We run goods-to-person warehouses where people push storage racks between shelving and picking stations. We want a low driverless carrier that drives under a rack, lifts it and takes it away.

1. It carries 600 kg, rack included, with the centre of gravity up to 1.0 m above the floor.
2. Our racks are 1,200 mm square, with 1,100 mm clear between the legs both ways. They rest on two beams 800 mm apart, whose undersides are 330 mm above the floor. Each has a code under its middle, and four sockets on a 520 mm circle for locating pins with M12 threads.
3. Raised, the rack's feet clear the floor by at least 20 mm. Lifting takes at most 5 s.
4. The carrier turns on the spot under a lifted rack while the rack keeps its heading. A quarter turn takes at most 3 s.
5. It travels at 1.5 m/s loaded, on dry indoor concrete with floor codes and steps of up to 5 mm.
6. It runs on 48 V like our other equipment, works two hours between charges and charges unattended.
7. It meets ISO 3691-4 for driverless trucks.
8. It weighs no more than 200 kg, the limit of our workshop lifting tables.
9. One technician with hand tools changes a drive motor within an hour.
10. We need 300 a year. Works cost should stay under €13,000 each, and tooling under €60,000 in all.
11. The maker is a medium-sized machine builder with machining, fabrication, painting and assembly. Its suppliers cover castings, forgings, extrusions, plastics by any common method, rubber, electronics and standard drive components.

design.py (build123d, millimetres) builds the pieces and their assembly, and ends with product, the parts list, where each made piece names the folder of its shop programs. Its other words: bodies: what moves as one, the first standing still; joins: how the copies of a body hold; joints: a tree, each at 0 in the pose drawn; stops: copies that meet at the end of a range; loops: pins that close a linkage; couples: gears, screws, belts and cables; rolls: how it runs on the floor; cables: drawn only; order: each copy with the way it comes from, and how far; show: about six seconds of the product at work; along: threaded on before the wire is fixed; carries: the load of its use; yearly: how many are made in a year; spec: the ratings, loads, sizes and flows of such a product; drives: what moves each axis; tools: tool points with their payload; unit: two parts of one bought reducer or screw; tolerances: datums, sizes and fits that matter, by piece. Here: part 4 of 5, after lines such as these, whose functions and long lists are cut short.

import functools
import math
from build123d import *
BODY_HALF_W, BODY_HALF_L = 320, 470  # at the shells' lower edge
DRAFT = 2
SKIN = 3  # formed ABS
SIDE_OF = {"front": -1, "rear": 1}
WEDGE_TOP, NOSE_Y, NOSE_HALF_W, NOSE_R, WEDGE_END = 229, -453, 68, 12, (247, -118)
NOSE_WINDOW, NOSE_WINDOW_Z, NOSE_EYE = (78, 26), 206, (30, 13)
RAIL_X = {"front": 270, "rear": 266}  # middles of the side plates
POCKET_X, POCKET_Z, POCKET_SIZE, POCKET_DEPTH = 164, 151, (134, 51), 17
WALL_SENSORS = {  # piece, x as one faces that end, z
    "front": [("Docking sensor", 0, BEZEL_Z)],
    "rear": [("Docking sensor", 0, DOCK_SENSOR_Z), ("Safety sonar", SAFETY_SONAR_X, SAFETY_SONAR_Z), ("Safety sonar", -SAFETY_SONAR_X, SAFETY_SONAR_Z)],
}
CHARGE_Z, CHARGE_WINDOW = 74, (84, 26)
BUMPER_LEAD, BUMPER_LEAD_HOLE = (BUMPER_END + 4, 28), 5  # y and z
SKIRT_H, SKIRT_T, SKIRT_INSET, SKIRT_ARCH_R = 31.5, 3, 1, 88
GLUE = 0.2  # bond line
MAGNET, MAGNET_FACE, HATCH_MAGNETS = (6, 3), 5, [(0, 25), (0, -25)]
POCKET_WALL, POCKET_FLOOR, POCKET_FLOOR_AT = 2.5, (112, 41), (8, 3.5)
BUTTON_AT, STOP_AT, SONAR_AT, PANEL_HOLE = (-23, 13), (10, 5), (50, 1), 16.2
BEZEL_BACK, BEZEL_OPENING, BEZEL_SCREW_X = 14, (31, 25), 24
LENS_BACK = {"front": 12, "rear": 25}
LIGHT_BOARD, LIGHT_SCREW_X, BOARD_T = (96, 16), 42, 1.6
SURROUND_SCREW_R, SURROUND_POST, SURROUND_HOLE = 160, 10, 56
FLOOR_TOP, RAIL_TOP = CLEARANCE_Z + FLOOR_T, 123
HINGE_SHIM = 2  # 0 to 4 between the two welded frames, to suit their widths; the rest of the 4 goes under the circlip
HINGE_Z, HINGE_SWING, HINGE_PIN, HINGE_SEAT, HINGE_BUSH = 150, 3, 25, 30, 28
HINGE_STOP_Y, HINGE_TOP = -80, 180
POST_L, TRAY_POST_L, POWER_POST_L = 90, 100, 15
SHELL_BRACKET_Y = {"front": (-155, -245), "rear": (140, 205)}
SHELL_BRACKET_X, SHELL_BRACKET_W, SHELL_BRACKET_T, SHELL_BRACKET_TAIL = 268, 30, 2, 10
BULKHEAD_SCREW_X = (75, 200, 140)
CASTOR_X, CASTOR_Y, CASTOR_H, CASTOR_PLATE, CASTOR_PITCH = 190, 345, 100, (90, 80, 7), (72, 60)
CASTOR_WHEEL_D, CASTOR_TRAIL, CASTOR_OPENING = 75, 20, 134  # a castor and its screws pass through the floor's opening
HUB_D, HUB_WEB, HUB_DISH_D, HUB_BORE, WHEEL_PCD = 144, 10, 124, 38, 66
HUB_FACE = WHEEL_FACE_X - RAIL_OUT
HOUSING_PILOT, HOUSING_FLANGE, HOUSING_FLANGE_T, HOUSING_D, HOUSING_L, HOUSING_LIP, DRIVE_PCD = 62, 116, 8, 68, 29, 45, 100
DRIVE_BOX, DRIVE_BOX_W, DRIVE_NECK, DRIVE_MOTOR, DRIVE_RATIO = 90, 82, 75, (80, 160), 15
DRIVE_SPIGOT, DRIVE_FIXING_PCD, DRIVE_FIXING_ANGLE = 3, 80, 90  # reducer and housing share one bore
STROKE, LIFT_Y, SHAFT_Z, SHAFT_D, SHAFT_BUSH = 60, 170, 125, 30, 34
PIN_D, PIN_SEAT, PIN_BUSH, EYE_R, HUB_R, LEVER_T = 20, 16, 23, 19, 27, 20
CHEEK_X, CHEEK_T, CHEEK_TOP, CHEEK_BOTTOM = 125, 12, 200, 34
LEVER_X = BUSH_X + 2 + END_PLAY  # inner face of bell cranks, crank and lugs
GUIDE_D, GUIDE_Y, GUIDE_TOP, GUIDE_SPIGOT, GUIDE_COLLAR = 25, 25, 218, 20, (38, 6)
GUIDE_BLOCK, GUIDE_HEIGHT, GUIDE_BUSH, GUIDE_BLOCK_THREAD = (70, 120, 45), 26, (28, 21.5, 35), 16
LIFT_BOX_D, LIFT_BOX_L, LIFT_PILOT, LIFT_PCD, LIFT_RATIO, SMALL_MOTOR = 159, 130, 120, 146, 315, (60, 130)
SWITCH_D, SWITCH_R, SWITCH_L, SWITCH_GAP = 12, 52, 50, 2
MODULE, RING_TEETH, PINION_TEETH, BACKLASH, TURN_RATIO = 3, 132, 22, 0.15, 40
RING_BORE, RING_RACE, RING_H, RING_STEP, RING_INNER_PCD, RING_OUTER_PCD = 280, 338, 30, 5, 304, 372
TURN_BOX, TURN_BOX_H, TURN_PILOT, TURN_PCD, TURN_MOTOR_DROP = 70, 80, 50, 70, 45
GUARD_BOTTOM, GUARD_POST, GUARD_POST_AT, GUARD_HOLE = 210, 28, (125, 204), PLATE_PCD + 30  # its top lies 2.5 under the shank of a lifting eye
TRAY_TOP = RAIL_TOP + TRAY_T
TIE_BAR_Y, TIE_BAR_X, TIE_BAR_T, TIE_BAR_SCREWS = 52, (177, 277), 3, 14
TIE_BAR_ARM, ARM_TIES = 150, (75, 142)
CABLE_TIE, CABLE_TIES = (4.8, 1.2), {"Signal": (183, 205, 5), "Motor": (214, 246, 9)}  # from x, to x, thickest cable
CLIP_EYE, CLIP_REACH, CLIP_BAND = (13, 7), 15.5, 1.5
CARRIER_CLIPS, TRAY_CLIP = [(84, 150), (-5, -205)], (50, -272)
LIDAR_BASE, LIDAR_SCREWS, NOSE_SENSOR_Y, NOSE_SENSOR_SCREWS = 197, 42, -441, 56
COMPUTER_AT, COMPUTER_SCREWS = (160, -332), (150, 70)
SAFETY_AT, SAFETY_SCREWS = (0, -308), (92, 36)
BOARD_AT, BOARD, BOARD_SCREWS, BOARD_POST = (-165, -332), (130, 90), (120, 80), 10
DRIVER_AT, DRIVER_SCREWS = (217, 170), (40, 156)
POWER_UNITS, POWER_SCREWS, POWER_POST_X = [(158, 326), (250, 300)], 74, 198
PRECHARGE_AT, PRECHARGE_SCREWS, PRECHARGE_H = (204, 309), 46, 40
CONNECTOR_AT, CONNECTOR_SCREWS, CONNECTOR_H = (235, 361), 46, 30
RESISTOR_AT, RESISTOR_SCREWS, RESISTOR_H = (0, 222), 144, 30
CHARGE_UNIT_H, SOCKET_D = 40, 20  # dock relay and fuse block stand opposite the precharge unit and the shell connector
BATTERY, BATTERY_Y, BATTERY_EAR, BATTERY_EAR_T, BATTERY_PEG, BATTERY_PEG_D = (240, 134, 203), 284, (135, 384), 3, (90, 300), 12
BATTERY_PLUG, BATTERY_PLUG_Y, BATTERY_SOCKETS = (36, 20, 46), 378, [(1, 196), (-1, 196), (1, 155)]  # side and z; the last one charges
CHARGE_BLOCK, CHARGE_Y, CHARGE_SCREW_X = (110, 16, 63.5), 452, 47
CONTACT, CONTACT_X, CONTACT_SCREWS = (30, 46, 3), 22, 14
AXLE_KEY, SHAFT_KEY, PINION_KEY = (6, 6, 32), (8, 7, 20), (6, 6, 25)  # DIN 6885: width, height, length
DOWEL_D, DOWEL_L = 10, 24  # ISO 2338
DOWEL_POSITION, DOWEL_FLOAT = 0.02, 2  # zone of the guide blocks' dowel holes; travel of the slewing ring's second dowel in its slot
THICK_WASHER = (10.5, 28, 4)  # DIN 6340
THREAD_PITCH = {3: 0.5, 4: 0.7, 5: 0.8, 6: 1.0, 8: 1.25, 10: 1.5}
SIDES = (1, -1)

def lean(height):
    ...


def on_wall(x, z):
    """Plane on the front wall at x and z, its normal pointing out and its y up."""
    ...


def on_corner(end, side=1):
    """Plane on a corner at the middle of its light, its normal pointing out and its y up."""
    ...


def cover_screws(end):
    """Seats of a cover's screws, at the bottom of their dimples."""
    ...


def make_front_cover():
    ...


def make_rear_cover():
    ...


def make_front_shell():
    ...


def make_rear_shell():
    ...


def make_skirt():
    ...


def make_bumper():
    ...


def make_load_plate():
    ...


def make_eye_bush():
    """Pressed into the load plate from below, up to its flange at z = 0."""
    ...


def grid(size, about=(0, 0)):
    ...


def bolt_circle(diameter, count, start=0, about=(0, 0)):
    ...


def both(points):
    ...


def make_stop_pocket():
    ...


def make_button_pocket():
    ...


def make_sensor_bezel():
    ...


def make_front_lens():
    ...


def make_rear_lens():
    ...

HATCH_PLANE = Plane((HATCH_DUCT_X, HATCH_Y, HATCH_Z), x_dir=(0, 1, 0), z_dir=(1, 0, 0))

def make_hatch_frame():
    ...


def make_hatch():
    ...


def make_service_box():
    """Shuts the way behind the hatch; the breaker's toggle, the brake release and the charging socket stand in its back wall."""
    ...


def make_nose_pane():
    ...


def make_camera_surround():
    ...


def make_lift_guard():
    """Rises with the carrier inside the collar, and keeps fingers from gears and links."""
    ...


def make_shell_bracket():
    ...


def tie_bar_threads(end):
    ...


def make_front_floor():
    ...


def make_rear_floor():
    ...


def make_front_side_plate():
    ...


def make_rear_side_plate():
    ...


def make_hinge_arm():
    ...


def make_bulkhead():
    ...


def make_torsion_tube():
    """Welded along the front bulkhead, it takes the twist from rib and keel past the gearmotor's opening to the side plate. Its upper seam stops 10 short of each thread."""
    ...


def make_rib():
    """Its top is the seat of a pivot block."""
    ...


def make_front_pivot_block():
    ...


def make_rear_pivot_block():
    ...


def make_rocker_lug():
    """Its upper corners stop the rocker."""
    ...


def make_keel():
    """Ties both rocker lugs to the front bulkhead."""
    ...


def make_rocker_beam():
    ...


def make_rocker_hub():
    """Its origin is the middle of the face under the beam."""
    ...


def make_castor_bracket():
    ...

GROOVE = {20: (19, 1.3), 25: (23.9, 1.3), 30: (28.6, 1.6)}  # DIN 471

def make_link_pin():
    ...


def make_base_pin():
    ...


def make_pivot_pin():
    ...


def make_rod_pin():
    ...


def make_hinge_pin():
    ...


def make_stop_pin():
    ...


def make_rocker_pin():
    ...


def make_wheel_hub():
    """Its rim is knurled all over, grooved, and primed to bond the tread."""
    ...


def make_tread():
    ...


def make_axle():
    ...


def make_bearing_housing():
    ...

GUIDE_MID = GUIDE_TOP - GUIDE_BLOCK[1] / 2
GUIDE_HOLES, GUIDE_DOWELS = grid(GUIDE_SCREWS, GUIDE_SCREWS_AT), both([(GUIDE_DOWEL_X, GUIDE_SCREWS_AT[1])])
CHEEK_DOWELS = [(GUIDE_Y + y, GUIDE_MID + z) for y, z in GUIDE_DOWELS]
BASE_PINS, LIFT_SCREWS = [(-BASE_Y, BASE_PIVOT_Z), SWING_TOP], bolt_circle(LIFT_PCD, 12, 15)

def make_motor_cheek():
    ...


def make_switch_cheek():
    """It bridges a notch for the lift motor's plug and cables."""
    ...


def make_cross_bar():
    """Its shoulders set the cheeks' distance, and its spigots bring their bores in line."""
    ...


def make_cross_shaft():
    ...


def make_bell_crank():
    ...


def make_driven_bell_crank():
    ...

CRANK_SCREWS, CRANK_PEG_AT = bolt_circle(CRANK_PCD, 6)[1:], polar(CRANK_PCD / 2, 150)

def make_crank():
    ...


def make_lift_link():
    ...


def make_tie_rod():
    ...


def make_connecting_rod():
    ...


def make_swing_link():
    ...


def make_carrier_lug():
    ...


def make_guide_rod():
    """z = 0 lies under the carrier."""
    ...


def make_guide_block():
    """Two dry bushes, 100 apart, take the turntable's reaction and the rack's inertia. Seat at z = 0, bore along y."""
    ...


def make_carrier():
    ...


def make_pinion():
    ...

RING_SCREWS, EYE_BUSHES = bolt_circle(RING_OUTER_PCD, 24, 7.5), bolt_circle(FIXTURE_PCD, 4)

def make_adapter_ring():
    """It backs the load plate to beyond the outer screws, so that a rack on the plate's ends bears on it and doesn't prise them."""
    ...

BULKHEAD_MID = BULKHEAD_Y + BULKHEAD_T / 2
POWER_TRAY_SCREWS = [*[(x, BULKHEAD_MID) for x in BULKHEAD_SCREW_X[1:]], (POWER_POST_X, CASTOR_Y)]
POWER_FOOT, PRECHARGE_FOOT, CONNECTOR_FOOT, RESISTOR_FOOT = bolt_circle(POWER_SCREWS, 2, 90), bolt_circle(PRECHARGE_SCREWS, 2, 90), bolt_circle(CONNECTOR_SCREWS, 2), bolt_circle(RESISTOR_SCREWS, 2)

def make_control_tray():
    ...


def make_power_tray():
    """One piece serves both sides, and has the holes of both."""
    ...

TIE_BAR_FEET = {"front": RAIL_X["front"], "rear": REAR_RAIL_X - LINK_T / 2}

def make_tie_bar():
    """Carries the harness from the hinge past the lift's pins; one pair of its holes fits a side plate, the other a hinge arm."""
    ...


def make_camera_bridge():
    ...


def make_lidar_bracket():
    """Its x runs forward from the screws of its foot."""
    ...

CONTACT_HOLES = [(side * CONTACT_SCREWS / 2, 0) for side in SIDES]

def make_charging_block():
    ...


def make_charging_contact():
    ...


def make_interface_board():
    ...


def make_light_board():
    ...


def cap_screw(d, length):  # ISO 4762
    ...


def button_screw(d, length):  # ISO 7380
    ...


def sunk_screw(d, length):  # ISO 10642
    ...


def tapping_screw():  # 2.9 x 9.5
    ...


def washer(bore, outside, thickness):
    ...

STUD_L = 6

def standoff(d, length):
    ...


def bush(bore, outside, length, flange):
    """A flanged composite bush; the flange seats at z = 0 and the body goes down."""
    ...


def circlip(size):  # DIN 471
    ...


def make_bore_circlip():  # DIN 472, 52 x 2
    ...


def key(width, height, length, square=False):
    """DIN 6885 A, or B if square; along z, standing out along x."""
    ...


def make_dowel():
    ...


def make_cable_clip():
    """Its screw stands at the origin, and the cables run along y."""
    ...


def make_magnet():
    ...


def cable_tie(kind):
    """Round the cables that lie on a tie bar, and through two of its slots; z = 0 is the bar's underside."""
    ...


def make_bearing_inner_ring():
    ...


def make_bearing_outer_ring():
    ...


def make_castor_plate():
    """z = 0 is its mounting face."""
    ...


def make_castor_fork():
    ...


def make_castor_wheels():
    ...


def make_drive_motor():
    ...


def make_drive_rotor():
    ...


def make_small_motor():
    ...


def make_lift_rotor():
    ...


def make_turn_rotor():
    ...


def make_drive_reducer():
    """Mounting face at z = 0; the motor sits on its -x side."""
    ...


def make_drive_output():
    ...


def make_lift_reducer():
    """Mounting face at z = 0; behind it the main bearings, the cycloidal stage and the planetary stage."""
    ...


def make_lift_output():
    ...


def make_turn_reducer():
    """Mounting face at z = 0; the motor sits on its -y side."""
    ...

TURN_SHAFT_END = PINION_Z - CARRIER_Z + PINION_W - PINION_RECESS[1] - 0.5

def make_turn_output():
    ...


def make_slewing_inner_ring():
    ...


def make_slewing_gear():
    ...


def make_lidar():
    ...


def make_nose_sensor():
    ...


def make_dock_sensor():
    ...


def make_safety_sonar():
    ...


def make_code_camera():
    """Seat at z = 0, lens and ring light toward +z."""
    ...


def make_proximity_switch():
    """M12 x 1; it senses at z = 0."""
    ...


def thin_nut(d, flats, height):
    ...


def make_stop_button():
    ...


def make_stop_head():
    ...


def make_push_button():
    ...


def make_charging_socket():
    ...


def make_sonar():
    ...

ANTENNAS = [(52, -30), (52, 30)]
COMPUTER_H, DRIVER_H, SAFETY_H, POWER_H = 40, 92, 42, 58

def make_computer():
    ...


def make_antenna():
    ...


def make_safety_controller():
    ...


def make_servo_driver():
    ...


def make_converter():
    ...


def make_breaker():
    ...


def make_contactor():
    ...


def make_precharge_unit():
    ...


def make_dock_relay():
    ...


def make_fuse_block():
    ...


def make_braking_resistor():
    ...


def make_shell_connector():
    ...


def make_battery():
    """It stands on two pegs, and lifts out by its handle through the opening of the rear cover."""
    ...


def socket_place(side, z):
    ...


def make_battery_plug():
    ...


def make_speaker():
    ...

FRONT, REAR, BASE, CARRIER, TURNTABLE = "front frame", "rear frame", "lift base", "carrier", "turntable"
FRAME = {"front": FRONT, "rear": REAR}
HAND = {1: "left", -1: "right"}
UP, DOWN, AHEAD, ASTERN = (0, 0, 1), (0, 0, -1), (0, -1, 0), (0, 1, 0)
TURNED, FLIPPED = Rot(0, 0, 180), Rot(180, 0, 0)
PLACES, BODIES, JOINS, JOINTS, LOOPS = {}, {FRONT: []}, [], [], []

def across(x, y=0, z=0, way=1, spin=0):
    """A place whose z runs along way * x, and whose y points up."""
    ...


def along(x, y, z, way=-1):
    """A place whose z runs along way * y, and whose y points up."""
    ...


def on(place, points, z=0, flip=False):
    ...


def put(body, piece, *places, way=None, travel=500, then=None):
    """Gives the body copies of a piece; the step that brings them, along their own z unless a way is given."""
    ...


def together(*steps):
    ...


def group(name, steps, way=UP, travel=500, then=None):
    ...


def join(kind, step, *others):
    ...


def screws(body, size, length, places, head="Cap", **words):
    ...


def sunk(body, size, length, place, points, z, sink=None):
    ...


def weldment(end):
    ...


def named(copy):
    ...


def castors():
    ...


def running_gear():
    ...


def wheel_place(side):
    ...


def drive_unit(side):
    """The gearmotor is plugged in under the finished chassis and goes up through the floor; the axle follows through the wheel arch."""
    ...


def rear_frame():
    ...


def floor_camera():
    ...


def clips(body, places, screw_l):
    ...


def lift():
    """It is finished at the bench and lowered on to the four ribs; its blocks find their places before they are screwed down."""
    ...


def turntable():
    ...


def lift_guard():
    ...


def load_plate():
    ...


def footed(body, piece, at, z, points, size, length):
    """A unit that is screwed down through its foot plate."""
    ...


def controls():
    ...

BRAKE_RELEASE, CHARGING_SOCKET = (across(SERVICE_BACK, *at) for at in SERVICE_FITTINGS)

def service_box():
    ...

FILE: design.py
def power():
    block, steps = Pos(0, CHARGE_Y, FLOOR_TOP), []
    for side, units in zip(SIDES, (("Converter", "Breaker"), ("Contactor", "Contactor"))):
        steps += [*footed(REAR, "Servo driver", (side * DRIVER_AT[0], DRIVER_AT[1]), FLOOR_TOP, grid(DRIVER_SCREWS), 5, 8),
                  put(REAR, f"Standoff M5x{POWER_POST_L}", Pos(side * POWER_POST_X, CASTOR_Y, RAIL_TOP - POWER_POST_L)),
                  put(REAR, "Power tray", Pos(0, 0, RAIL_TOP) if side > 0 else Pos(0, 0, TRAY_TOP) * Rot(0, 180, 0), way=UP), screws(REAR, 5, 12, on(Pos(), [(side * x, y) for x, y in POWER_TRAY_SCREWS], TRAY_TOP))]
        for piece, (x, y) in zip(units, POWER_UNITS):
            steps += footed(REAR, piece, (side * x, y), TRAY_TOP, POWER_FOOT, 4, 8)
    for pair, (x, y), foot in ((("Dock relay", "Precharge unit"), PRECHARGE_AT, PRECHARGE_FOOT), (("Fuse block", "Shell connector"), CONNECTOR_AT, CONNECTOR_FOOT)):
        for side, piece in zip(SIDES, pair):
            steps += footed(REAR, piece, (side * x, y), TRAY_TOP, foot, 4, 8)
    steps += [*service_box(), *clips(REAR, [Pos(side * BULKHEAD_SCREW_X[0], BULKHEAD_MID, RAIL_TOP) * Rot(0, 0, -90) for side in SIDES], 12)]
    feet = both([(CHARGE_SCREW_X, 0)])
    contacts = [along(side * CONTACT_X, CHARGE_Y + CHARGE_BLOCK[1] / 2, CHARGE_Z, 1) for side in SIDES]
    dock = [put(REAR, "Charging block", block), put(REAR, "Charging contact", *contacts), *[sunk(REAR, 4, 12, place, CONTACT_HOLES, CONTACT[2]) for place in contacts]]
    pack = put(REAR, "Battery", Pos())
    return [*steps, *group("charging contacts", dock), put(REAR, "Washer M5", *on(block, feet, CHARGE_BLOCK[2])), screws(REAR, 5, 70, on(block, feet, CHARGE_BLOCK[2] + 1)),
            pack, screws(REAR, 5, 8, on(Pos(), both([BATTERY_EAR]), TRAY_TOP + BATTERY_EAR_T)),
            *[join("press", put(REAR, "Battery plug", socket_place(*at), travel=18, then=UP), pack) for at in BATTERY_SOCKETS[::-1]]]


def harness(end):
    body, sign, steps = FRAME[end], SIDE_OF[end], []
    for side in SIDES:
        place = Pos(0, sign * TIE_BAR_Y, HINGE_TOP) * (Pos() if side > 0 else TURNED)
        bar = put(body, "Tie bar", place if side == sign else place * Pos(0, 0, TIE_BAR_T) * FLIPPED, way=UP, travel=20, then=(side, 0, 0))
        ties = [put(body, "Motor cable tie", place), put(body, "Signal cable tie", *on(place, [(0, side * sign * y) for y in (0, *ARM_TIES)]))]
        steps += [bar, screws(body, 5, 10, on(Pos(), [(side * TIE_BAR_FEET[end], y) for y, _ in tie_bar_threads(end)], HINGE_TOP + TIE_BAR_T)), *[{"put": join("tie", tie, bar)["put"], "in_place": "tied"} for tie in ties]]
    grommet = put(body, "Grommet", across(sign * (BODY_HALF_W - SKIRT_INSET - SKIRT_T), sign * BUMPER_LEAD[0], BUMPER_LEAD[1], -sign), travel=10, then=UP)
    return [*steps, join("press", grommet, SKIRTS[end])]


SKIRTS = {"front": named("Skirt-1"), "rear": named("Skirt-2")}
POCKETS = {"front stop": on_wall(POCKET_X, POCKET_Z).location, "front button": on_wall(-POCKET_X, POCKET_Z).location, "rear stop": TURNED * on_wall(POCKET_X, POCKET_Z).location}


def fitting_place(pocket_name, at):
    return POCKETS[pocket_name] * Pos(at[0] * (1 if "stop" in pocket_name else -1), at[1], -POCKET_DEPTH)


def light_place(end, side):
    return on_corner(end, side).location * Pos(0, 0, -LENS_BACK[end] - BOARD_T) * Rot(0, 0, 90 * (end == "front"))


def sensor_place(end, x, z):
    return (TURNED if end == "rear" else Pos()) * on_wall(x, z).location


def bonded(name, steps, place, shell_step):
    """Fitted out on the bench, and bonded in from behind."""
    join("glue", steps[0], shell_step)
    return group(name, steps, -place.z_axis.direction, 60, DOWN)


def fitted_shell(end):
    body = FRAME[end]
    skin = put(body, f"{end.title()} shell", Pos())
    steps = [skin]
    for name in [name for name in POCKETS if end in name]:
        places = [fitting_place(name, at) for at in (BUTTON_AT, SONAR_AT, STOP_AT)[:2 + ("stop" in name)]]
        controls_in = [put(body, f"{name.split()[1].title()} pocket", POCKETS[name]), put(body, "Push button", places[0]), put(body, "Ultrasonic sensor", places[1]),
                       *[together(put(body, "Stop button", place), put(body, "Stop button head", place)) for place in places[2:]],
                       put(body, "Nut M16", *[place * Pos(0, 0, -POCKET_WALL) * FLIPPED for place in places])]
        steps += bonded(f"{name} pocket", controls_in, POCKETS[name], skin)
    for side in SIDES:
        place = light_place(end, side)
        light = [put(body, f"{end.title()} lens", on_corner(end, side).location), put(body, "Light board", place, way=-place.z_axis.direction), put(body, "Tapping screw", *on(place, both([(LIGHT_SCREW_X, 0)]), flip=True))]
        steps += bonded(f"{end} {HAND[side]} light", light, place, skin)
    for k, (piece, x, z) in enumerate(WALL_SENSORS[end], 1):
        place = sensor_place(end, x, z)
        steps += bonded(f"{end} sensor {k}", [put(body, "Sensor bezel", place), put(body, piece, place * Pos(0, 0, -BEZEL_BACK), way=-place.z_axis.direction),
                                              put(body, "Tapping screw", *on(place, both([(BEZEL_SCREW_X, 0)]), -BEZEL_BACK - 2, True))], place, skin)
    if end == "rear":
        place = HATCH_PLANE.location
        frame, hatch = put(body, "Hatch frame", place), put(body, "Hatch", place)
        fixed = join("glue", put(body, "Magnet", *on(place, HATCH_MAGNETS, MAGNET_FACE - MAGNET[1])), frame)
        moving = join("glue", put(body, "Magnet", *on(place, HATCH_MAGNETS, MAGNET_FACE + GLUE), way=(-1, 0, 0)), hatch)
        JOINS.extend([*pair, "magnet"] for pair in zip(moving["put"], fixed["put"]))
        steps += [*bonded("hatch frame", [frame, fixed], place, skin), *group("hatch", [hatch, moving], (1, 0, 0))]
    feet = both([(RAIL_X[end], y) for y in SHELL_BRACKET_Y[end]])
    steps.append(join("glue", put(body, "Shell bracket", *[Pos(math.copysign(SHELL_BRACKET_X, x), y, RAIL_TOP) * (Pos() if x > 0 else TURNED) for x, y in feet], way=DOWN), skin))
    return [join("glue", put(body, "Safety edge", TURNED if end == "front" else Pos(), way=(0, SIDE_OF[end], 0)), SKIRTS[end]),
            *group(f"{end} shell", steps, AHEAD if end == "front" else UP, 700), screws(body, 5, 10, on(Pos(), feet, RAIL_TOP + SHELL_BRACKET_T))]


def fitted_cover(end):
    body, seats = FRAME[end], [Pos(seat) for seat in cover_screws(end)]
    steps = [put(body, f"{end.title()} cover", Pos())]
    if end == "front":
        pane = along(0, NOSE_Y - lean(WEDGE_TOP - NOSE_WINDOW_Z) + SKIN + GLUE, NOSE_WINDOW_Z, 1) * Rot(DRAFT, 0, 0)
        steps = group("front cover", [*steps, join("glue", put(body, "Nose pane", pane, travel=10, then=DOWN), steps[0])])
    return [put(body, f"Standoff M5x{POST_L}", *[seat * Pos(0, 0, -SKIN - POST_L) for seat in seats]), *steps, screws(body, 5, 10, seats, "Button")]


def wheel(side):
    body, place = f"{HAND[side]} wheel", wheel_place(side)
    hub = put(body, "Wheel hub", place)
    return [*group(body, [hub, join("overmould", put(body, "Tread", place), hub)], (side, 0, 0)), sunk(body, 6, 16, place, bolt_circle(WHEEL_PCD, 6), HUB_FACE)]


ORDER = [*weldment("front"), *running_gear(), *rear_frame(), *floor_camera(), *footed(REAR, "Braking resistor", RESISTOR_AT, FLOOR_TOP, RESISTOR_FOOT, 4, 8),
         *lift(), *turntable(), *controls(), *power(), *harness("front"), *harness("rear"),
         *fitted_shell("front"), *fitted_shell("rear"), *fitted_cover("front"), *fitted_cover("rear"), *lift_guard(), *load_plate(),
         *castors(), *drive_unit(1), *drive_unit(-1), *wheel(1), *wheel(-1)]


def copies(name, piece):
    return [place * piece for place in PLACES[name]]


if __name__ == "__main__":
    assembly = Compound(children=[
        *copies("Front floor", make_front_floor()),  # Front floor
        *copies("Skirt", make_skirt()),  # Skirt
        *copies("Bulkhead", make_bulkhead()),  # Bulkhead
        *copies("Front side plate", make_front_side_plate()),  # Front side plate
        *copies("Rib", make_rib()),  # Rib
        *copies("Rocker lug", make_rocker_lug()),  # Rocker lug
        *copies("Keel", make_keel()),  # Keel
        *copies("Torsion tube", make_torsion_tube()),  # Torsion tube
        *copies("Bush 20", bush(PIN_D, PIN_BUSH, 11.5, 30)),  # Bush 20
        *copies("Rocker hub", make_rocker_hub()),  # Rocker hub
        *copies("Rocker beam", make_rocker_beam()),  # Rocker beam
        *copies("Castor plate", make_castor_plate()),  # Castor plate
        *copies("Castor fork", make_castor_fork()),  # Castor fork
        *copies("Castor wheel", make_castor_wheels()),  # Castor wheel
        *copies("Rocker pin", make_rocker_pin()),  # Rocker pin
        *copies("Circlip 20", circlip(20)),  # Circlip 20
        *copies("Drive reducer", make_drive_reducer()),  # Drive reducer
        *copies("Drive output", make_drive_output()),  # Drive output
        *copies("Drive motor", make_drive_motor()),  # Drive motor
        *copies("Drive rotor", make_drive_rotor()),  # Drive rotor
        *copies("Bearing housing", make_bearing_housing()),  # Bearing housing
        *copies("Bearing outer ring", make_bearing_outer_ring()),  # Bearing outer ring
        *copies("Bearing inner ring", make_bearing_inner_ring()),  # Bearing inner ring
        *copies("Bore circlip 52", make_bore_circlip()),  # Bore circlip 52
        *copies("Axle", make_axle()),  # Axle
        *copies("Circlip 25", circlip(25)),  # Circlip 25
        *copies("Key 6x32", key(*AXLE_KEY)),  # Key 6x32
        *copies("Rear floor", make_rear_floor()),  # Rear floor
        *copies("Rear side plate", make_rear_side_plate()),  # Rear side plate
        *copies("Hinge arm", make_hinge_arm()),  # Hinge arm
        *copies("Castor bracket", make_castor_bracket()),  # Castor bracket
        *copies("Bush 25", bush(HINGE_PIN, HINGE_BUSH, 11.5, 35)),  # Bush 25
        *copies("Shim 25", washer(HINGE_PIN, 35, HINGE_SHIM)),  # Shim 25
        *copies("Hinge pin", make_hinge_pin()),  # Hinge pin
        *copies("Stop pin", make_stop_pin()),  # Stop pin
        *copies("Shim 20", washer(PIN_D, 28, HINGE_SHIM)),  # Shim 20
        *copies("Camera bridge", make_camera_bridge()),  # Camera bridge
        *copies("Code camera", make_code_camera()),  # Code camera
        *copies("Motor cheek", make_motor_cheek()),  # Motor cheek
        *copies("Switch cheek", make_switch_cheek()),  # Switch cheek
        *copies("Cross bar", make_cross_bar()),  # Cross bar
        *copies("Bush 30", bush(SHAFT_D, SHAFT_BUSH, 16, 42)),  # Bush 30
        *copies("Guide block", make_guide_block()),  # Guide block
        *copies("Guide bush", bush(GUIDE_D, *GUIDE_BUSH)),  # Guide bush
        *copies("Dowel", make_dowel()),  # Dowel
        *copies("Proximity switch", make_proximity_switch()),  # Proximity switch
        *copies("Nut M12", thin_nut(12, 17, 4)),  # Nut M12
        *copies("Lift reducer", make_lift_reducer()),  # Lift reducer
        *copies("Lift output", make_lift_output()),  # Lift output
        *copies("Lift motor", make_small_motor()),  # Lift motor
        *copies("Lift rotor", make_lift_rotor()),  # Lift rotor
        *copies("Crank", make_crank()),  # Crank
        *copies("Link pin", make_link_pin()),  # Link pin
        *copies("Rod pin", make_rod_pin()),  # Rod pin
        *copies("Cross shaft", make_cross_shaft()),  # Cross shaft
        *copies("Key 8x20", key(*SHAFT_KEY, square=True)),  # Key 8x20
        *copies("Bell crank", make_bell_crank()),  # Bell crank
        *copies("Circlip 30", circlip(30)),  # Circlip 30
        *copies("Driven bell crank", make_driven_bell_crank()),  # Driven bell crank
        *copies("Carrier", make_carrier()),  # Carrier
        *copies("Carrier lug", make_carrier_lug()),  # Carrier lug
        *copies("Guide rod", make_guide_rod()),  # Guide rod
        *copies("Washer M10", washer(*THICK_WASHER)),  # Washer M10
        *copies("Cable clip", make_cable_clip()),  # Cable clip
        *copies("Turn reducer", make_turn_reducer()),  # Turn reducer
        *copies("Turn output", make_turn_output()),  # Turn output
        *copies("Turn motor", make_small_motor()),  # Turn motor
        *copies("Turn rotor", make_turn_rotor()),  # Turn rotor
        *copies("Connecting rod", make_connecting_rod()),  # Connecting rod
        *copies("Tie rod", make_tie_rod()),  # Tie rod
        *copies("Lift link", make_lift_link()),  # Lift link
        *copies("Swing link", make_swing_link()),  # Swing link
        *copies("Base pin", make_base_pin()),  # Base pin
        *copies("Pivot pin", make_pivot_pin()),  # Pivot pin
        *copies("Front pivot block", make_front_pivot_block()),  # Front pivot block
        *copies("Rear pivot block", make_rear_pivot_block()),  # Rear pivot block
        *copies("Slewing inner ring", make_slewing_inner_ring()),  # Slewing inner ring
        *copies("Slewing gear", make_slewing_gear()),  # Slewing gear
        *copies("Key 6x25", key(*PINION_KEY)),  # Key 6x25
        *copies("Pinion", make_pinion()),  # Pinion
        *copies("Washer M8", washer(8.4, 24, 2)),  # Washer M8
        *copies("Lidar bracket", make_lidar_bracket()),  # Lidar bracket
        *copies("Lidar", make_lidar()),  # Lidar
        *copies("Nose sensor", make_nose_sensor()),  # Nose sensor
        *copies("Speaker", make_speaker()),  # Speaker
        *copies("Control tray", make_control_tray()),  # Control tray
        *copies("Computer", make_computer()),  # Computer
        *copies("Antenna", make_antenna()),  # Antenna
        *copies("Safety controller", make_safety_controller()),  # Safety controller
        *copies("Interface board", make_interface_board()),  # Interface board
        *copies("Servo driver", make_servo_driver()),  # Servo driver
        *copies("Power tray", make_power_tray()),  # Power tray
        *copies("Converter", make_converter()),  # Converter
        *copies("Breaker", make_breaker()),  # Breaker
        *copies("Contactor", make_contactor()),  # Contactor
        *copies("Precharge unit", make_precharge_unit()),  # Precharge unit
        *copies("Dock relay", make_dock_relay()),  # Dock relay
        *copies("Fuse block", make_fuse_block()),  # Fuse block
        *copies("Braking resistor", make_braking_resistor()),  # Braking resistor
        *copies("Shell connector", make_shell_connector()),  # Shell connector
        *copies("Service box", make_service_box()),  # Service box
        *copies("Brake release", make_push_button()),  # Brake release
        *copies("Charging socket", make_charging_socket()),  # Charging socket
        *copies("Nut M20", thin_nut(SOCKET_D, 24, 3)),  # Nut M20
        *copies("Battery", make_battery()),  # Battery
        *copies("Battery plug", make_battery_plug()),  # Battery plug
        *copies("Charging block", make_charging_block()),  # Charging block
        *copies("Charging contact", make_charging_contact()),  # Charging contact
        *copies("Tie bar", make_tie_bar()),  # Tie bar
        *copies("Signal cable tie", cable_tie("Signal")),  # Signal cable tie
        *copies("Motor cable tie", cable_tie("Motor")),  # Motor cable tie
        *copies("Grommet", bush(3, BUMPER_LEAD_HOLE, SKIRT_T + 1, 7)),  # Grommet
        *copies("Front shell", make_front_shell()),  # Front shell
        *copies("Stop pocket", make_stop_pocket()),  # Stop pocket
        *copies("Push button", make_push_button()),  # Push button
        *copies("Ultrasonic sensor", make_sonar()),  # Ultrasonic sensor

        *copies("Stop button", make_stop_button()),  # Stop button
        *copies("Stop button head", make_stop_head()),  # Stop button head
        *copies("Nut M16", thin_nut(16, 19, 2.5)),  # Nut M16
        *copies("Button pocket", make_button_pocket()),  # Button pocket
        *copies("Front lens", make_front_lens()),  # Front lens
        *copies("Light board", make_light_board()),  # Light board
        *copies("Tapping screw", tapping_screw()),  # Tapping screw
        *copies("Sensor bezel", make_sensor_bezel()),  # Sensor bezel
        *copies("Docking sensor", make_dock_sensor()),  # Docking sensor
        *copies("Safety sonar", make_safety_sonar()),  # Safety sonar
        *copies("Shell bracket", make_shell_bracket()),  # Shell bracket
        *copies("Safety edge", make_bumper()),  # Safety edge
        *copies("Rear shell", make_rear_shell()),  # Rear shell
        *copies("Rear lens", make_rear_lens()),  # Rear lens
        *copies("Hatch frame", make_hatch_frame()),  # Hatch frame
        *copies("Hatch", make_hatch()),  # Hatch
        *copies("Magnet", make_magnet()),  # Magnet
        *copies("Washer M5", washer(5.3, 10, 1)),  # Washer M5
        *copies("Front cover", make_front_cover()),  # Front cover
        *copies("Nose pane", make_nose_pane()),  # Nose pane
        *copies("Rear cover", make_rear_cover()),  # Rear cover
        *copies("Wheel hub", make_wheel_hub()),  # Wheel hub
        *copies("Tread", make_tread()),  # Tread
        *copies("Lift guard", make_lift_guard()),  # Lift guard
        *copies("Camera surround", make_camera_surround()),  # Camera surround
        *copies("Adapter ring", make_adapter_ring()),  # Adapter ring
        *copies("Load plate", make_load_plate()),  # Load plate
        *copies("Eye bush", make_eye_bush()),  # Eye bush
        *copies("Button screw M4x8", button_screw(4, 8)),  # Button screw M4x8
        *copies("Button screw M5x10", button_screw(5, 10)),  # Button screw M5x10
        *copies("Button screw M6x10", button_screw(6, 10)),  # Button screw M6x10
        *copies("Button screw M8x16", button_screw(8, 16)),  # Button screw M8x16
        *copies("Cap screw M3x6", cap_screw(3, 6)),  # Cap screw M3x6
        *copies("Cap screw M3x8", cap_screw(3, 8)),  # Cap screw M3x8
        *copies("Cap screw M4x8", cap_screw(4, 8)),  # Cap screw M4x8
        *copies("Cap screw M4x10", cap_screw(4, 10)),  # Cap screw M4x10
        *copies("Cap screw M4x12", cap_screw(4, 12)),  # Cap screw M4x12
        *copies("Cap screw M5x8", cap_screw(5, 8)),  # Cap screw M5x8
        *copies("Cap screw M5x10", cap_screw(5, 10)),  # Cap screw M5x10
        *copies("Cap screw M5x12", cap_screw(5, 12)),  # Cap screw M5x12
        *copies("Cap screw M5x20", cap_screw(5, 20)),  # Cap screw M5x20
        *copies("Cap screw M5x70", cap_screw(5, 70)),  # Cap screw M5x70
        *copies("Cap screw M8x16", cap_screw(8, 16)),  # Cap screw M8x16
        *copies("Cap screw M8x25", cap_screw(8, 25)),  # Cap screw M8x25
        *copies("Cap screw M8x35", cap_screw(8, 35)),  # Cap screw M8x35
        *copies("Cap screw M8x55", cap_screw(8, 55)),  # Cap screw M8x55
        *copies("Cap screw M10x20", cap_screw(10, 20)),  # Cap screw M10x20
        *copies("Cap screw M10x30", cap_screw(10, 30)),  # Cap screw M10x30
        *copies("Countersunk screw M4x12", sunk_screw(4, 12)),  # Countersunk screw M4x12
        *copies("Countersunk screw M5x25", sunk_screw(5, 25)),  # Countersunk screw M5x25
        *copies("Countersunk screw M6x16", sunk_screw(6, 16)),  # Countersunk screw M6x16
        *copies("Countersunk screw M6x25", sunk_screw(6, 25)),  # Countersunk screw M6x25
        *copies("Countersunk screw M8x20", sunk_screw(8, 20)),  # Countersunk screw M8x20
        *copies("Countersunk screw M8x25", sunk_screw(8, 25)),  # Countersunk screw M8x25
        *copies("Standoff M3x10", standoff(3, 10)),  # Standoff M3x10
        *copies("Standoff M4x10", standoff(4, 10)),  # Standoff M4x10
        *copies("Standoff M4x28", standoff(4, GUARD_POST)),  # Standoff M4x28
        *copies("Standoff M5x15", standoff(5, POWER_POST_L)),  # Standoff M5x15
        *copies("Standoff M5x90", standoff(5, POST_L)),  # Standoff M5x90
        *copies("Standoff M5x100", standoff(5, 100)),  # Standoff M5x100
    ])


# ---------------------------------------------------------------- parts list
STEEL, ALLOY_STEEL, ALUMINIUM = "structural steel S355", "alloy steel 42CrMo4", "aluminium 6061-T6"
YELLOW, DARK = "#efea46", "#303032"
MADE = [
    (STEEL, "#1f1f21 paint", ["Front floor", "Rear floor", "Skirt", "Bulkhead", "Front side plate", "Rear side plate", "Rib", "Hinge arm", "Rocker lug", "Keel", "Torsion tube", "Castor bracket"]),
    (STEEL, "zinc steel", ["Rocker beam", "Crank", "Bell crank", "Driven bell crank", "Connecting rod", "Tie rod", "Lift link", "Swing link", "Carrier lug", "Shell bracket",
                           "Motor cheek", "Switch cheek", "Rear pivot block", "Tie bar", "Camera bridge", "Lidar bracket"]),
    (ALLOY_STEEL, "blackened steel", ["Axle", "Cross shaft", "Link pin", "Rod pin", "Base pin", "Pivot pin", "Hinge pin", "Stop pin", "Rocker pin", "Pinion", "Eye bush"]),
    ("steel C45", "steel", ["Guide rod"]),
    (ALUMINIUM, "aluminium", ["Rocker hub", "Bearing housing", "Cross bar", "Guide block", "Front pivot block", "Carrier", "Control tray", "Power tray"]),
    (ALUMINIUM, f"{DARK} paint", ["Wheel hub", "Adapter ring"]),
    (ALUMINIUM, "#565658 paint", ["Load plate"]),
    ("TPU", "#29292b rubber", ["Tread"]),
    ("ABS", f"{YELLOW} paint", ["Front shell", "Rear shell"]),
    ("ABS", f"{DARK} paint", ["Front cover", "Rear cover", "Lift guard", "Camera surround"]),
    ("ABS", f"{YELLOW} plastic", ["Stop pocket", "Button pocket"]),
    ("PA12", f"{YELLOW} paint", ["Sensor bezel", "Hatch", "Hatch frame"]),
    ("PA12", "grey plastic", ["Service box"]),
    ("resin", "#46f014 plastic", ["Front lens", "Rear lens"]),
    ("acrylic", "#17171a plastic", ["Nose pane"]),
    ("acetal (POM)", "black plastic", ["Charging block"]),
    ("copper", "nickel", ["Charging contact"]),
    ("FR4", "green plastic", ["Interface board", "Light board"]),
]


def threads(size, points, start, end, male=False, pitch=None):
    return [{"male": male, "d": size, "pitch": pitch or THREAD_PITCH[size], "from": [round(x, 3), round(y, 3), start], "to": [round(x, 3), round(y, 3), end]} for x, y in points]


def bought(name, material, finish, grams, tapped=(), more=(), **words):
    return {"bought": name, "material": material, "finish": finish, "grams": grams, **({"threads": [*tapped, *more]} if tapped else {}), **words}


CENTRE = [(0, 0)]
DRIVE_UNIT = ("servo gearmotor 48 V 750 W, 80 N m peak and 32 rated at the output, motor 3000 rpm rated and 3600 at most, with two-channel safety encoder, 24 V spring brake of 1.6 N m "
              f"and {DRIVE_RATIO}:1 right-angle reducer, hollow shaft 19")
LIFT_UNIT = (f"servo gearmotor 48 V 400 W, 400 N m peak and 300 rated at the output, with encoder, 24 V spring brake and {LIFT_RATIO}:1 planetary and cycloidal reducer of frame {LIFT_BOX_D}, "
             "gears rated 410 N m, dowelled flange in two angular-contact main bearings for 12 kN radial and 1600 N m of tilt")
TURN_UNIT = f"servo gearmotor 48 V 400 W, 80 N m peak and 35 rated at the output, with encoder, 24 V spring brake and {TURN_RATIO}:1 right-angle reducer, shaft 20"
CASTOR = f"low twin-wheel swivel castor, plate 90 x 80 with four holes of 9, {CASTOR_WHEEL_D} polyurethane, 300 kg"
SLEWING_RING = f"sealed four-point slewing ring, bore {RING_BORE}, outer gear of {RING_TEETH} teeth, module {MODULE}"
STOP_BUTTON = "compact M16 emergency stop, mushroom 30, twist release, two forced-opening contacts"
BUSH_STRIP = "mild steel strip with sintered bronze and PTFE lining"
BOUGHT = {
    "Drive reducer": bought(DRIVE_UNIT, "aluminium", "aluminium", 2000, threads(8, bolt_circle(DRIVE_PCD, 4, 45), 0, -18), threads(5, bolt_circle(DRIVE_FIXING_PCD, 2, DRIVE_FIXING_ANGLE), 0, -12)),
    "Drive output": bought(DRIVE_UNIT, "steel", "steel", 700),
    "Drive motor": bought(DRIVE_UNIT, "aluminium and steel", "black paint", 2300),
    "Drive rotor": bought(DRIVE_UNIT, "steel", "steel", 900),
    "Lift reducer": bought(LIFT_UNIT, "steel", "blackened steel", 4700, threads(6, LIFT_SCREWS, 0, -16)),
    "Lift output": bought(LIFT_UNIT, "steel", "steel", 2600, threads(8, CRANK_SCREWS, LEVER_X - CHEEK_X, LEVER_X - CHEEK_X - 17)),
    "Lift motor": bought(LIFT_UNIT, "aluminium and steel", "black paint", 1250),
    "Lift rotor": bought(LIFT_UNIT, "steel", "steel", 450),
    "Turn reducer": bought(TURN_UNIT, "aluminium", "aluminium", 1200, threads(5, bolt_circle(TURN_PCD, 4, 45), 0, -12)),
    "Turn output": bought(TURN_UNIT, "steel", "steel", 500, threads(8, CENTRE, TURN_SHAFT_END, TURN_SHAFT_END - 17)),
    "Turn motor": bought(TURN_UNIT, "aluminium and steel", "black paint", 1250),
    "Turn rotor": bought(TURN_UNIT, "steel", "steel", 450),
    "Slewing inner ring": bought(SLEWING_RING, "steel", "steel", 6200, threads(4, bolt_circle(2 * SURROUND_SCREW_R, 4), RING_H, RING_H - 8)),
    "Slewing gear": bought(SLEWING_RING, "steel", "blackened steel", 7000, threads(8, RING_SCREWS, RING_STEP + RING_H, RING_STEP + RING_H - 16)),
    "Castor plate": bought(CASTOR, "zinc steel", "zinc steel", 470),
    "Castor fork": bought(CASTOR, "zinc steel", "zinc steel", 520),
    "Castor wheel": bought(CASTOR, "polyurethane", "dark grey rubber", 490),
    "Bearing inner ring": {"bought": "BEARING 6205"},
    "Bearing outer ring": {"bought": "BEARING 6205"},
    "Magnet": {"bought": "MAGNET 6x3"},
    "Dowel": {"bought": f"ISO2338 {DOWEL_D}x{DOWEL_L}"},
    "Washer M5": {"bought": "ISO7089 M5"},
    "Tapping screw": {"bought": "TAPPING 2.9x9.5"},
    "Bush 20": bought("flanged composite bush 20 x 23 x 11.5, flange 30", BUSH_STRIP, "tin-plated steel", 12),
    "Bush 25": bought("flanged composite bush 25 x 28 x 11.5, flange 35", BUSH_STRIP, "tin-plated steel", 15),
    "Guide bush": bought("flanged composite bush 25 x 28 x 21.5, flange 35", BUSH_STRIP, "tin-plated steel", 25),
    "Bush 30": bought("flanged composite bush 30 x 34 x 16, flange 42", BUSH_STRIP, "tin-plated steel", 32),
    **{f"Circlip {d}": bought(f"shaft circlip DIN 471 {d} x {width - 0.1:g}, groove {groove} x {width}", "spring steel", "blackened spring steel", round(d * d / 300, 1), flexible=True) for d, (groove, width) in GROOVE.items()},
    "Bore circlip 52": bought("bore circlip DIN 472 52 x 2, groove 55 x 2.15", "spring steel", "blackened spring steel", 8.8, flexible=True),
    **{f"Key {b}x{length}": bought(f"{ends}-ended parallel key {b} x {h} x {length} to DIN 6885", "steel C45", "bright steel", round(b * h * length / 135))
       for ends, (b, h, length) in (("round", AXLE_KEY), ("square", SHAFT_KEY), ("round", PINION_KEY))},
    "Shim 20": bought("pack of shim rings DIN 988 20 x 28", "steel", "bright steel", 5),
    "Shim 25": bought("pack of shim rings DIN 988 25 x 35", "steel", "bright steel", 7),
    "Washer M10": bought("hardened clamping washer DIN 6340 10.5 x 28 x 4", "steel C45", "blackened steel", 16),
    "Washer M8": bought("large or penny washer ISO7093 M8, 24 x 2, zinc steel", "mild steel", "zinc steel", 6),
    "Nut M12": bought("thin panel nut M12x1, hexagon 17, 4 thick, brass", "brass", "nickel", 4.5, threads(12, CENTRE, 0, 4, pitch=1)),
    "Nut M16": bought("thin panel nut M16x1, hexagon 19, 2.5 thick, brass", "brass", "nickel", 2.6, threads(16, CENTRE, 0, 2.5, pitch=1)),
    "Nut M20": bought("thin panel nut M20x1, hexagon 24, 3 thick, brass", "brass", "nickel", 4.7, threads(SOCKET_D, CENTRE, 0, 3, pitch=1)),
    **{f"{kind} cable tie": bought("cable tie 4.8 x 120", "PA6", "black plastic", 0.7, flexible=True) for kind in CABLE_TIES},
    "Cable clip": bought("P-clip for a 13 x 7 bundle and an M5 screw", "PA6", "black plastic", 2),
    "Grommet": bought("push-in cable grommet for a 5 hole and a 3 cable", "rubber EPDM", "black rubber", 0.1),
    "Safety edge": bought("pressure-sensitive safety edge 13 x 6, self-adhesive, with 8k2 end resistor, made to length", "rubber EPDM", "#1c1c1e rubber", 90),
    "Lidar": bought("safety laser scanner 24 V 4 W, 270 degrees, fields to 3 m, Ethernet, two safety outputs and safe inputs that choose among eight fields", "PC", "#1b1b1d plastic", 350, threads(4, grid((LIDAR_SCREWS,) * 2), 0, 9)),
    "Nose sensor": bought("depth sensor 24 V 3 W, Ethernet", "aluminium", "black paint", 70, threads(3, both([(NOSE_SENSOR_SCREWS / 2, 0)]), 0, 7)),
    "Docking sensor": bought("infrared docking sensor 24 V 0.5 W, distance and bearing of a reflector by CAN, and a switching output", "ABS", "#1b1b1d plastic", 25),
    "Safety sonar": bought("safety ultrasonic sensor 24 V 1 W, PL d, flat lobe of 70 degrees, field to 1 m, two safety outputs", "PBT-GF30", "#1b1b1d plastic", 25),
    "Code camera": bought("code-reading camera 24 V 4 W with ring light, Ethernet", "aluminium", "#1b1b1d paint", 180),
    "Ultrasonic sensor": bought("ultrasonic distance sensor M16, 24 V 0.5 W", "PBT-GF30", "#1b1b1d plastic", 15, threads(16, CENTRE, 0, -14, True, 1)),
    "Proximity switch": bought("inductive proximity switch M12x1, 24 V PNP, shielded for flush mounting in steel, increased range 4 mm", "brass", "nickel", 30, threads(12, CENTRE, 0, 8 - SWITCH_L, True, 1)),
    "Push button": bought("sealed M16 push button, momentary, two contacts, 24 V 3 A", "stainless steel 304", "#2a2a2c paint", 14, threads(16, CENTRE, 0, -15, True, 1)),
    "Brake release": bought("sealed M16 push button, latching, two contacts, 24 V 3 A", "stainless steel 304", "stainless steel", 14, threads(16, CENTRE, 0, -15, True, 1)),
    "Charging socket": bought("touch-proof M20 panel socket, two poles 60 V 30 A for 6 mm2 and two poles 24 V 3 A", "brass", "nickel", 28, threads(SOCKET_D, CENTRE, 0, -10, True, 1)),
    "Stop button": bought(STOP_BUTTON, "PA6", "black plastic", 14, threads(16, CENTRE, 0, -10, True, 1)),
    "Stop button head": bought(STOP_BUTTON, "PC", "#e5303a plastic", 6),
    "Speaker": bought("loudspeaker 50 mm, 8 ohm 3 W", "steel", "black paint", 70),
    "Computer": bought("passively cooled navigation computer 24 V 25 W with inertial sensor, radio, CAN and four Ethernet ports", "aluminium", "black paint", 800, threads(6, ANTENNAS, COMPUTER_H, COMPUTER_H - 7, pitch=0.75)),
    "Antenna": bought("stub antenna 2.4 and 5 GHz", "TPE", "black plastic", 6, threads(6, CENTRE, 0, -6, True, 0.75)),
    "Safety controller": bought("two-channel safety controller 24 V 4 W with speed monitor for two encoders, delayed outputs, monitored reset and CAN", "PC", "yellow plastic", 220),
    "Servo driver": bought("twin servo driver 48 V, 2 x 20 A, 50 A peak, CAN, safe stop 1 and torque off, braking chopper, two brake outputs, each with a separate 24 V release input", "aluminium", "black paint", 900),
    "Converter": bought("DC-DC converter 48 V to 24 V 150 W with output fuses", "aluminium", "aluminium", 350),
    "Breaker": bought("two-pole DC circuit breaker 80 V, 63 A and 6 A", "PA6", "light grey plastic", 260),
    "Contactor": bought("sealed DC contactor 100 A with mirror contact, coil 24 V 4 W", "PA6-GF30", "black plastic", 280),
    "Precharge unit": bought("precharge module: relay 80 V 10 A, coil 24 V, with a 22 ohm pulse resistor", "aluminium", "aluminium", 90),
    "Dock relay": bought("sealed DC relay 80 V 40 A, normally open, with mirror contact, coil 24 V 2 W", "PA6-GF30", "black plastic", 95),
    "Fuse block": bought("covered two-way fuse block with a common feed and two 25 A 80 V DC links", "PA6-GF30", "black plastic", 50),
    "Braking resistor": bought("aluminium-housed braking resistor 1.2 ohm, 4 kJ a stop, with thermal cut-out", "aluminium", "aluminium", 450),
    "Shell connector": bought("keyed 26-pole connector pair 24 V 5 A on a foot", "PA6", "light grey plastic", 35),
    "Battery plug": bought("keyed touch-proof battery plug 80 V 75 A with signal pins", "PC", "grey plastic", 55),
    "Battery": bought("lithium iron phosphate battery pack 48 V 27 Ah with protection board, 100 A fuse, thermistors, on/off input, keyed sockets and switched charging port", "steel case", "#27456e paint", 14000),
}
for name in PLACES:
    kind, _, size = name.rpartition(" M")
    if kind in ("Cap screw", "Button screw", "Countersunk screw"):
        BOUGHT[name] = {"bought": {"Cap": "ISO4762", "Button": "ISO7380", "Countersunk": "ISO10642"}[kind.split()[0]] + f" M{size}", "finish": "blackened steel"}
    elif kind == "Standoff":
        d, length = map(int, size.split("x"))
        BOUGHT[name] = bought(f"male-female hexagon standoff M{d} x {length} + {STUD_L}, zinc steel", "mild steel", "zinc steel", round(d * d * length / 60, 1),
                              threads(d, CENTRE, 0, -STUD_L, True), threads(d, CENTRE, length, length - min(2 * d, length - 2)))


def dowelled(seat, points, z):
    """Two dowel holes, bored true and reamed in one set-up; the seat and the first of them are the datums."""
    return {"general": "ISO 2768-mK", "datums": [list(seat), [*points[0], z]], "features": [{"at": [x, y, z], "size": "H7", "position": DOWEL_POSITION} for x, y in points]}


TOLERANCES = {"Guide block": dowelled((0, 0, 0), GUIDE_DOWELS, DOWEL_L / 4),
              "Motor cheek": dowelled((GUIDE_Y, GUIDE_MID, 0), CHEEK_DOWELS, CHEEK_T / 2),
              "Switch cheek": dowelled((GUIDE_Y, GUIDE_MID, CHEEK_T), CHEEK_DOWELS, CHEEK_T / 2)}


# ---------------------------------------------------------------- harness
PLUG_ROWS = {-33: ["right light", "right sonar", "right button", "speaker", "docking sensor", "left button", "left sonar", "left light"],
             33: ["rear right light", "rear sonar", "rear button", "rear left light", "home", "CAN", "supply"]}
PLUG_PITCH = 13.5
PLUGS = {name: ((k - (len(row) - 1) / 2) * PLUG_PITCH, y) for y, row in PLUG_ROWS.items() for k, name in enumerate(row)}
POWER_TOP, SOCKET_H, DUCT_Z, CLIP_MID = TRAY_TOP + POWER_H + 6, 6, 138, CLIP_BAND + CLIP_EYE[1] / 2
RED, BLACK, ORANGE, GREEN, BLUE, GREY = (f"{colour} rubber" for colour in ("red", "black", "orange", "green", "blue", "grey"))


def cable(d, finish, *runs):
    """Each run is a body and the corners of the way on it; from one run to the next the cable hangs slack."""
    through = []
    for body, corners in runs:
        corners = [Vector(*corner) for corner in corners]
        ways = [(b - a).normalized() for a, b in zip(corners, corners[1:])]
        points = [(corners[0], ways[0])]
        needs = [0, *[max(4 * d * math.tan(math.radians(a.get_angle(b)) / 2), 4) for a, b in zip(ways, ways[1:])], 0]
        for k, (a, b) in enumerate(zip(ways, ways[1:]), 1):
            back = needs[k] * min(1, *[0.96 * (corners[k] - corners[j]).length / (needs[k] + needs[j]) for j in (k - 1, k + 1)])
            points += [(corners[k] - a * back, a), (corners[k] + b * back, b)]
        through += [[body, [round(v, 1) for v in at], [round(v, 3) for v in way]] for at, way in [*points, (corners[-1], ways[-1])]]
    return {"d": d, "finish": finish, "through": through}


def drop(x, y, z, level):
    """Down from a level into a socket."""
    return [(x, y, level), (x, y, z)]


def to_board(plug, level=170):
    return drop(BOARD_AT[0] + PLUGS[plug][0], BOARD_AT[1] + PLUGS[plug][1], TRAY_TOP + BOARD_POST + BOARD_T, level)


def to_safety(x, row, level=197):
    return drop(x, SAFETY_AT[1] + 15 * row, TRAY_TOP + SAFETY_H + SOCKET_H, level)


def to_computer(x, y):
    return drop(COMPUTER_AT[0] + x, COMPUTER_AT[1] + y, TRAY_TOP + COMPUTER_H + SOCKET_H, 197)


def to_driver(side, socket, x, level=165):
    return drop(side * (DRIVER_AT[0] + x), DRIVER_AT[1] + 27 * socket, FLOOR_TOP + DRIVER_H + SOCKET_H, level)


def lead(place, length, straight=14):
    """Out of the back of a fitting."""
    return [tuple((place * Pos(0, 0, -depth)).position) for depth in (length, length + straight)]


def forward(d, finish, x, rear, front, *further, upon=0):
    """From the rear frame along the side and over both tie bars, sagging between them, to the front frame. upon: the thickness of the cables under it."""
    z = HINGE_TOP + TIE_BAR_T + upon + d / 2
    over = lambda sign: [(x, sign * (TIE_BAR_Y + 10), z), (x, sign * (TIE_BAR_Y - 20), z), (x, sign * (TIE_BAR_Y - 34), z - 8)]
    return cable(d, finish, (REAR, [*rear, *over(1)]), (FRONT, [*over(-1)[::-1], *front]), *further)


def trunk(d, x, rear, front, lands=TIE_BAR_ARM + 12):
    """A signal cable that is tied down along the tie bars' arms."""
    z = HINGE_TOP + TIE_BAR_T + d / 2
    return forward(d, GREY, x, [*rear, (x, TIE_BAR_Y + lands, z)], [(x, -TIE_BAR_Y - TIE_BAR_ARM - 12, z), *front])


def through_rear_clip(side, lane):
    y, z = BULKHEAD_MID - CLIP_REACH + lane, RAIL_TOP + CLIP_MID
    return [(side * 42, y, z - 30), (side * 42, y, z), (side * 150, y, z)]


def through_front_clip(lane):
    y, z = TRAY_CLIP[1] + CLIP_REACH + lane, TRAY_TOP + CLIP_MID
    return [(TRAY_CLIP[0] - 28, y, z - 24), (TRAY_CLIP[0] - 28, y, z), (TRAY_CLIP[0] + 30, y, z)]


def to_connector(x, row, level):
    return drop(x - CONNECTOR_AT[0], CONNECTOR_AT[1] + 6 * row, TRAY_TOP + CONNECTOR_H + SOCKET_H, level)


def to_precharge(x, row, level):
    return drop(x - PRECHARGE_AT[0], PRECHARGE_AT[1] + 9 * row, TRAY_TOP + PRECHARGE_H + SOCKET_H, level)


def from_pack(socket, y, straight, up=0):
    """Out of the back of a battery plug."""
    side, z = BATTERY_SOCKETS[socket]
    return [(side * (BATTERY[0] / 2 + SOCKET_H + BATTERY_PLUG[2] + out), BATTERY_PLUG_Y + y, z + up) for out in (0, straight)]


def from_socket(pole, straight):
    """Out of the back of the charging socket, from one of its poles."""
    return lead(CHARGING_SOCKET * Pos(pole), 20, straight)


def charging_cables():
    """Each is one core of 6 mm2; the last one carries the dock relay's coil and mirror contact."""
    (relay_x, relay_y), (fuse_x, fuse_y), top = PRECHARGE_AT, CONNECTOR_AT, TRAY_TOP + CHARGE_UNIT_H + SOCKET_H
    lug = top + 2.5
    contact = lambda side: [(side * CONTACT_X, CHARGE_Y + 8, CHARGE_Z + 24), (side * CONTACT_X, 425 + 3 * side, CHARGE_Z + 24), (125, 425 + 3 * side, 125)]
    return [cable(5, RED, (REAR, from_pack(2, -11, 45, -5))),
            cable(5, RED, (REAR, [(fuse_x - 9, fuse_y, lug), (fuse_x - 9, 346, lug), (relay_x + 7, 330, lug), (relay_x + 7, relay_y + 6, lug)])),
            cable(5, RED, (REAR, [*contact(1), (relay_x - 7, 420, 160), (relay_x - 7, 385, lug), (relay_x - 7, relay_y + 6, lug)])),
            cable(5, BLACK, (REAR, [*contact(-1), (208, 418, 140), *from_pack(2, 6, 36)[::-1]])),
            cable(5, RED, (REAR, [(fuse_x + 9, fuse_y, lug), (fuse_x + 9, 342, lug), (221, 326, lug), (221, 292, lug), *from_socket((4, -2), 48)[::-1]])),
            cable(5, BLACK, (REAR, [*from_pack(2, -2, 18, 5), (187, 330, 156), (187, 292, 148), *from_socket((-4, -2), 72)[::-1]])),
            forward(4, GREY, 238, [*drop(relay_x, relay_y - 11, top, 206)[::-1], (238, 235, 206), (238, 110, 196)], [(238, -267, 196), (60, -283, 202), *to_safety(17, 1, 202)])]


def power_cables():
    lug, ((inner, back), (outer, y)) = POWER_TOP + 3, POWER_UNITS
    release, socket = lead(BRAKE_RELEASE, 28, 12), from_socket((0, 5), 20)
    return [cable(6, RED, (REAR, [*from_pack(0, 10, 36), (outer - 12, 350, lug), (outer - 12, y + 6, lug)])),
            cable(6, RED, (REAR, [(outer - 12, y - 8, lug), (outer - 12, 258, lug), (170, 258, DUCT_Z), (-110, 258, DUCT_Z), (6 - inner, 258, lug), (6 - inner, back - 14, lug)])),
            cable(6, RED, (REAR, [(-inner, back + 14, lug), (30 - outer, back + 14, lug), (-outer, y + 14, lug)])),
            cable(6, RED, (REAR, [(-outer - 3, y - 14, lug), (-outer - 3, 260, lug), *to_driver(-1, 2, 12, 170)])),
            cable(6, RED, (REAR, [(4 - outer, y - 14, lug), (4 - outer, 258, lug), (-170, 249, DUCT_Z), (150, 249, DUCT_Z), *to_driver(1, 2, 9)])),
            *[cable(6, BLACK, (REAR, [*from_pack(k, 0, 28), (side * 192, 330, 186), (side * 192, 280, 186), *to_driver(side, 2, -9, 170)])) for k, side in enumerate(SIDES)],
            *[cable(3, RED, (REAR, [*to_precharge(x, -1, level)[::-1], (20 - outer, y + end, lug), (4 - outer, y + end, lug)])) for x, end, level in ((-8, -14, lug), (0, 14, lug + 6))],
            cable(6, ORANGE, (REAR, [*drop(RESISTOR_AT[0] - 40, RESISTOR_AT[1], FLOOR_TOP + RESISTOR_H + SOCKET_H, 76)[::-1], *through_rear_clip(-1, 3), *to_driver(-1, 2, 2, 158)])),
            # 24 V
            cable(4, RED, (REAR, [(outer - 12, y + 9, lug), (outer + 12, y + 9, lug)])),
            cable(4, RED, (REAR, [*drop(outer + 12, y - 8, POWER_TOP, 210)[::-1], *drop(inner + 8, back + 20, POWER_TOP, 210)])),
            cable(4, BLACK, (REAR, [*from_pack(0, -12, 14), (inner + 28, back + 36, 222), *drop(inner - 8, back + 20, POWER_TOP, 222)])),
            cable(5, GREY, (REAR, [*drop(inner + 10, back - 20, POWER_TOP, 215)[::-1], (205, 280, 215), *to_driver(1, 1, -4, 190)])),
            trunk(5, 190.5, [*drop(inner, back - 20, POWER_TOP, 222)[::-1], (192, 280, 222)], [(190, -255, 192), *to_computer(6, 30)]),
            trunk(5, 185.5, [*drop(inner - 10, back - 20, POWER_TOP, 216)[::-1], (186, 282, 216)], [(186, -250, 192), (60, -272, 197), *to_safety(32, 1)]),
            cable(4, GREY, (FRONT, [*to_safety(-33, 1, 192)[::-1], (-80, -290, 192), *to_board("supply", 180)])),
            # brake release and power button
            cable(3, GREY, (REAR, [*socket, *release[::-1]])),
            cable(4, GREY, (REAR, [*release, *to_driver(1, 1, 15, release[0][2])])),
            cable(4, GREY, (REAR, [*release, (175, 236, 142), (100, 236, DUCT_Z - 7), (-100, 236, DUCT_Z - 7), (-175, 236, 142), *to_driver(-1, 1, 15, 144)])),
            trunk(3, 203, [*release, (203, 245, 184)], [(203, -266, 188), (60, -268, 203), *to_safety(0, 1, 203)]),
            forward(3, GREY, 230, [*from_pack(0, -7, 44), (216, 260, 204)], [(230, -255, 188), (165, -280, 184), (165, -384, 184), *lead(fitting_place("front stop", BUTTON_AT), 28, 10)[::-1]])]
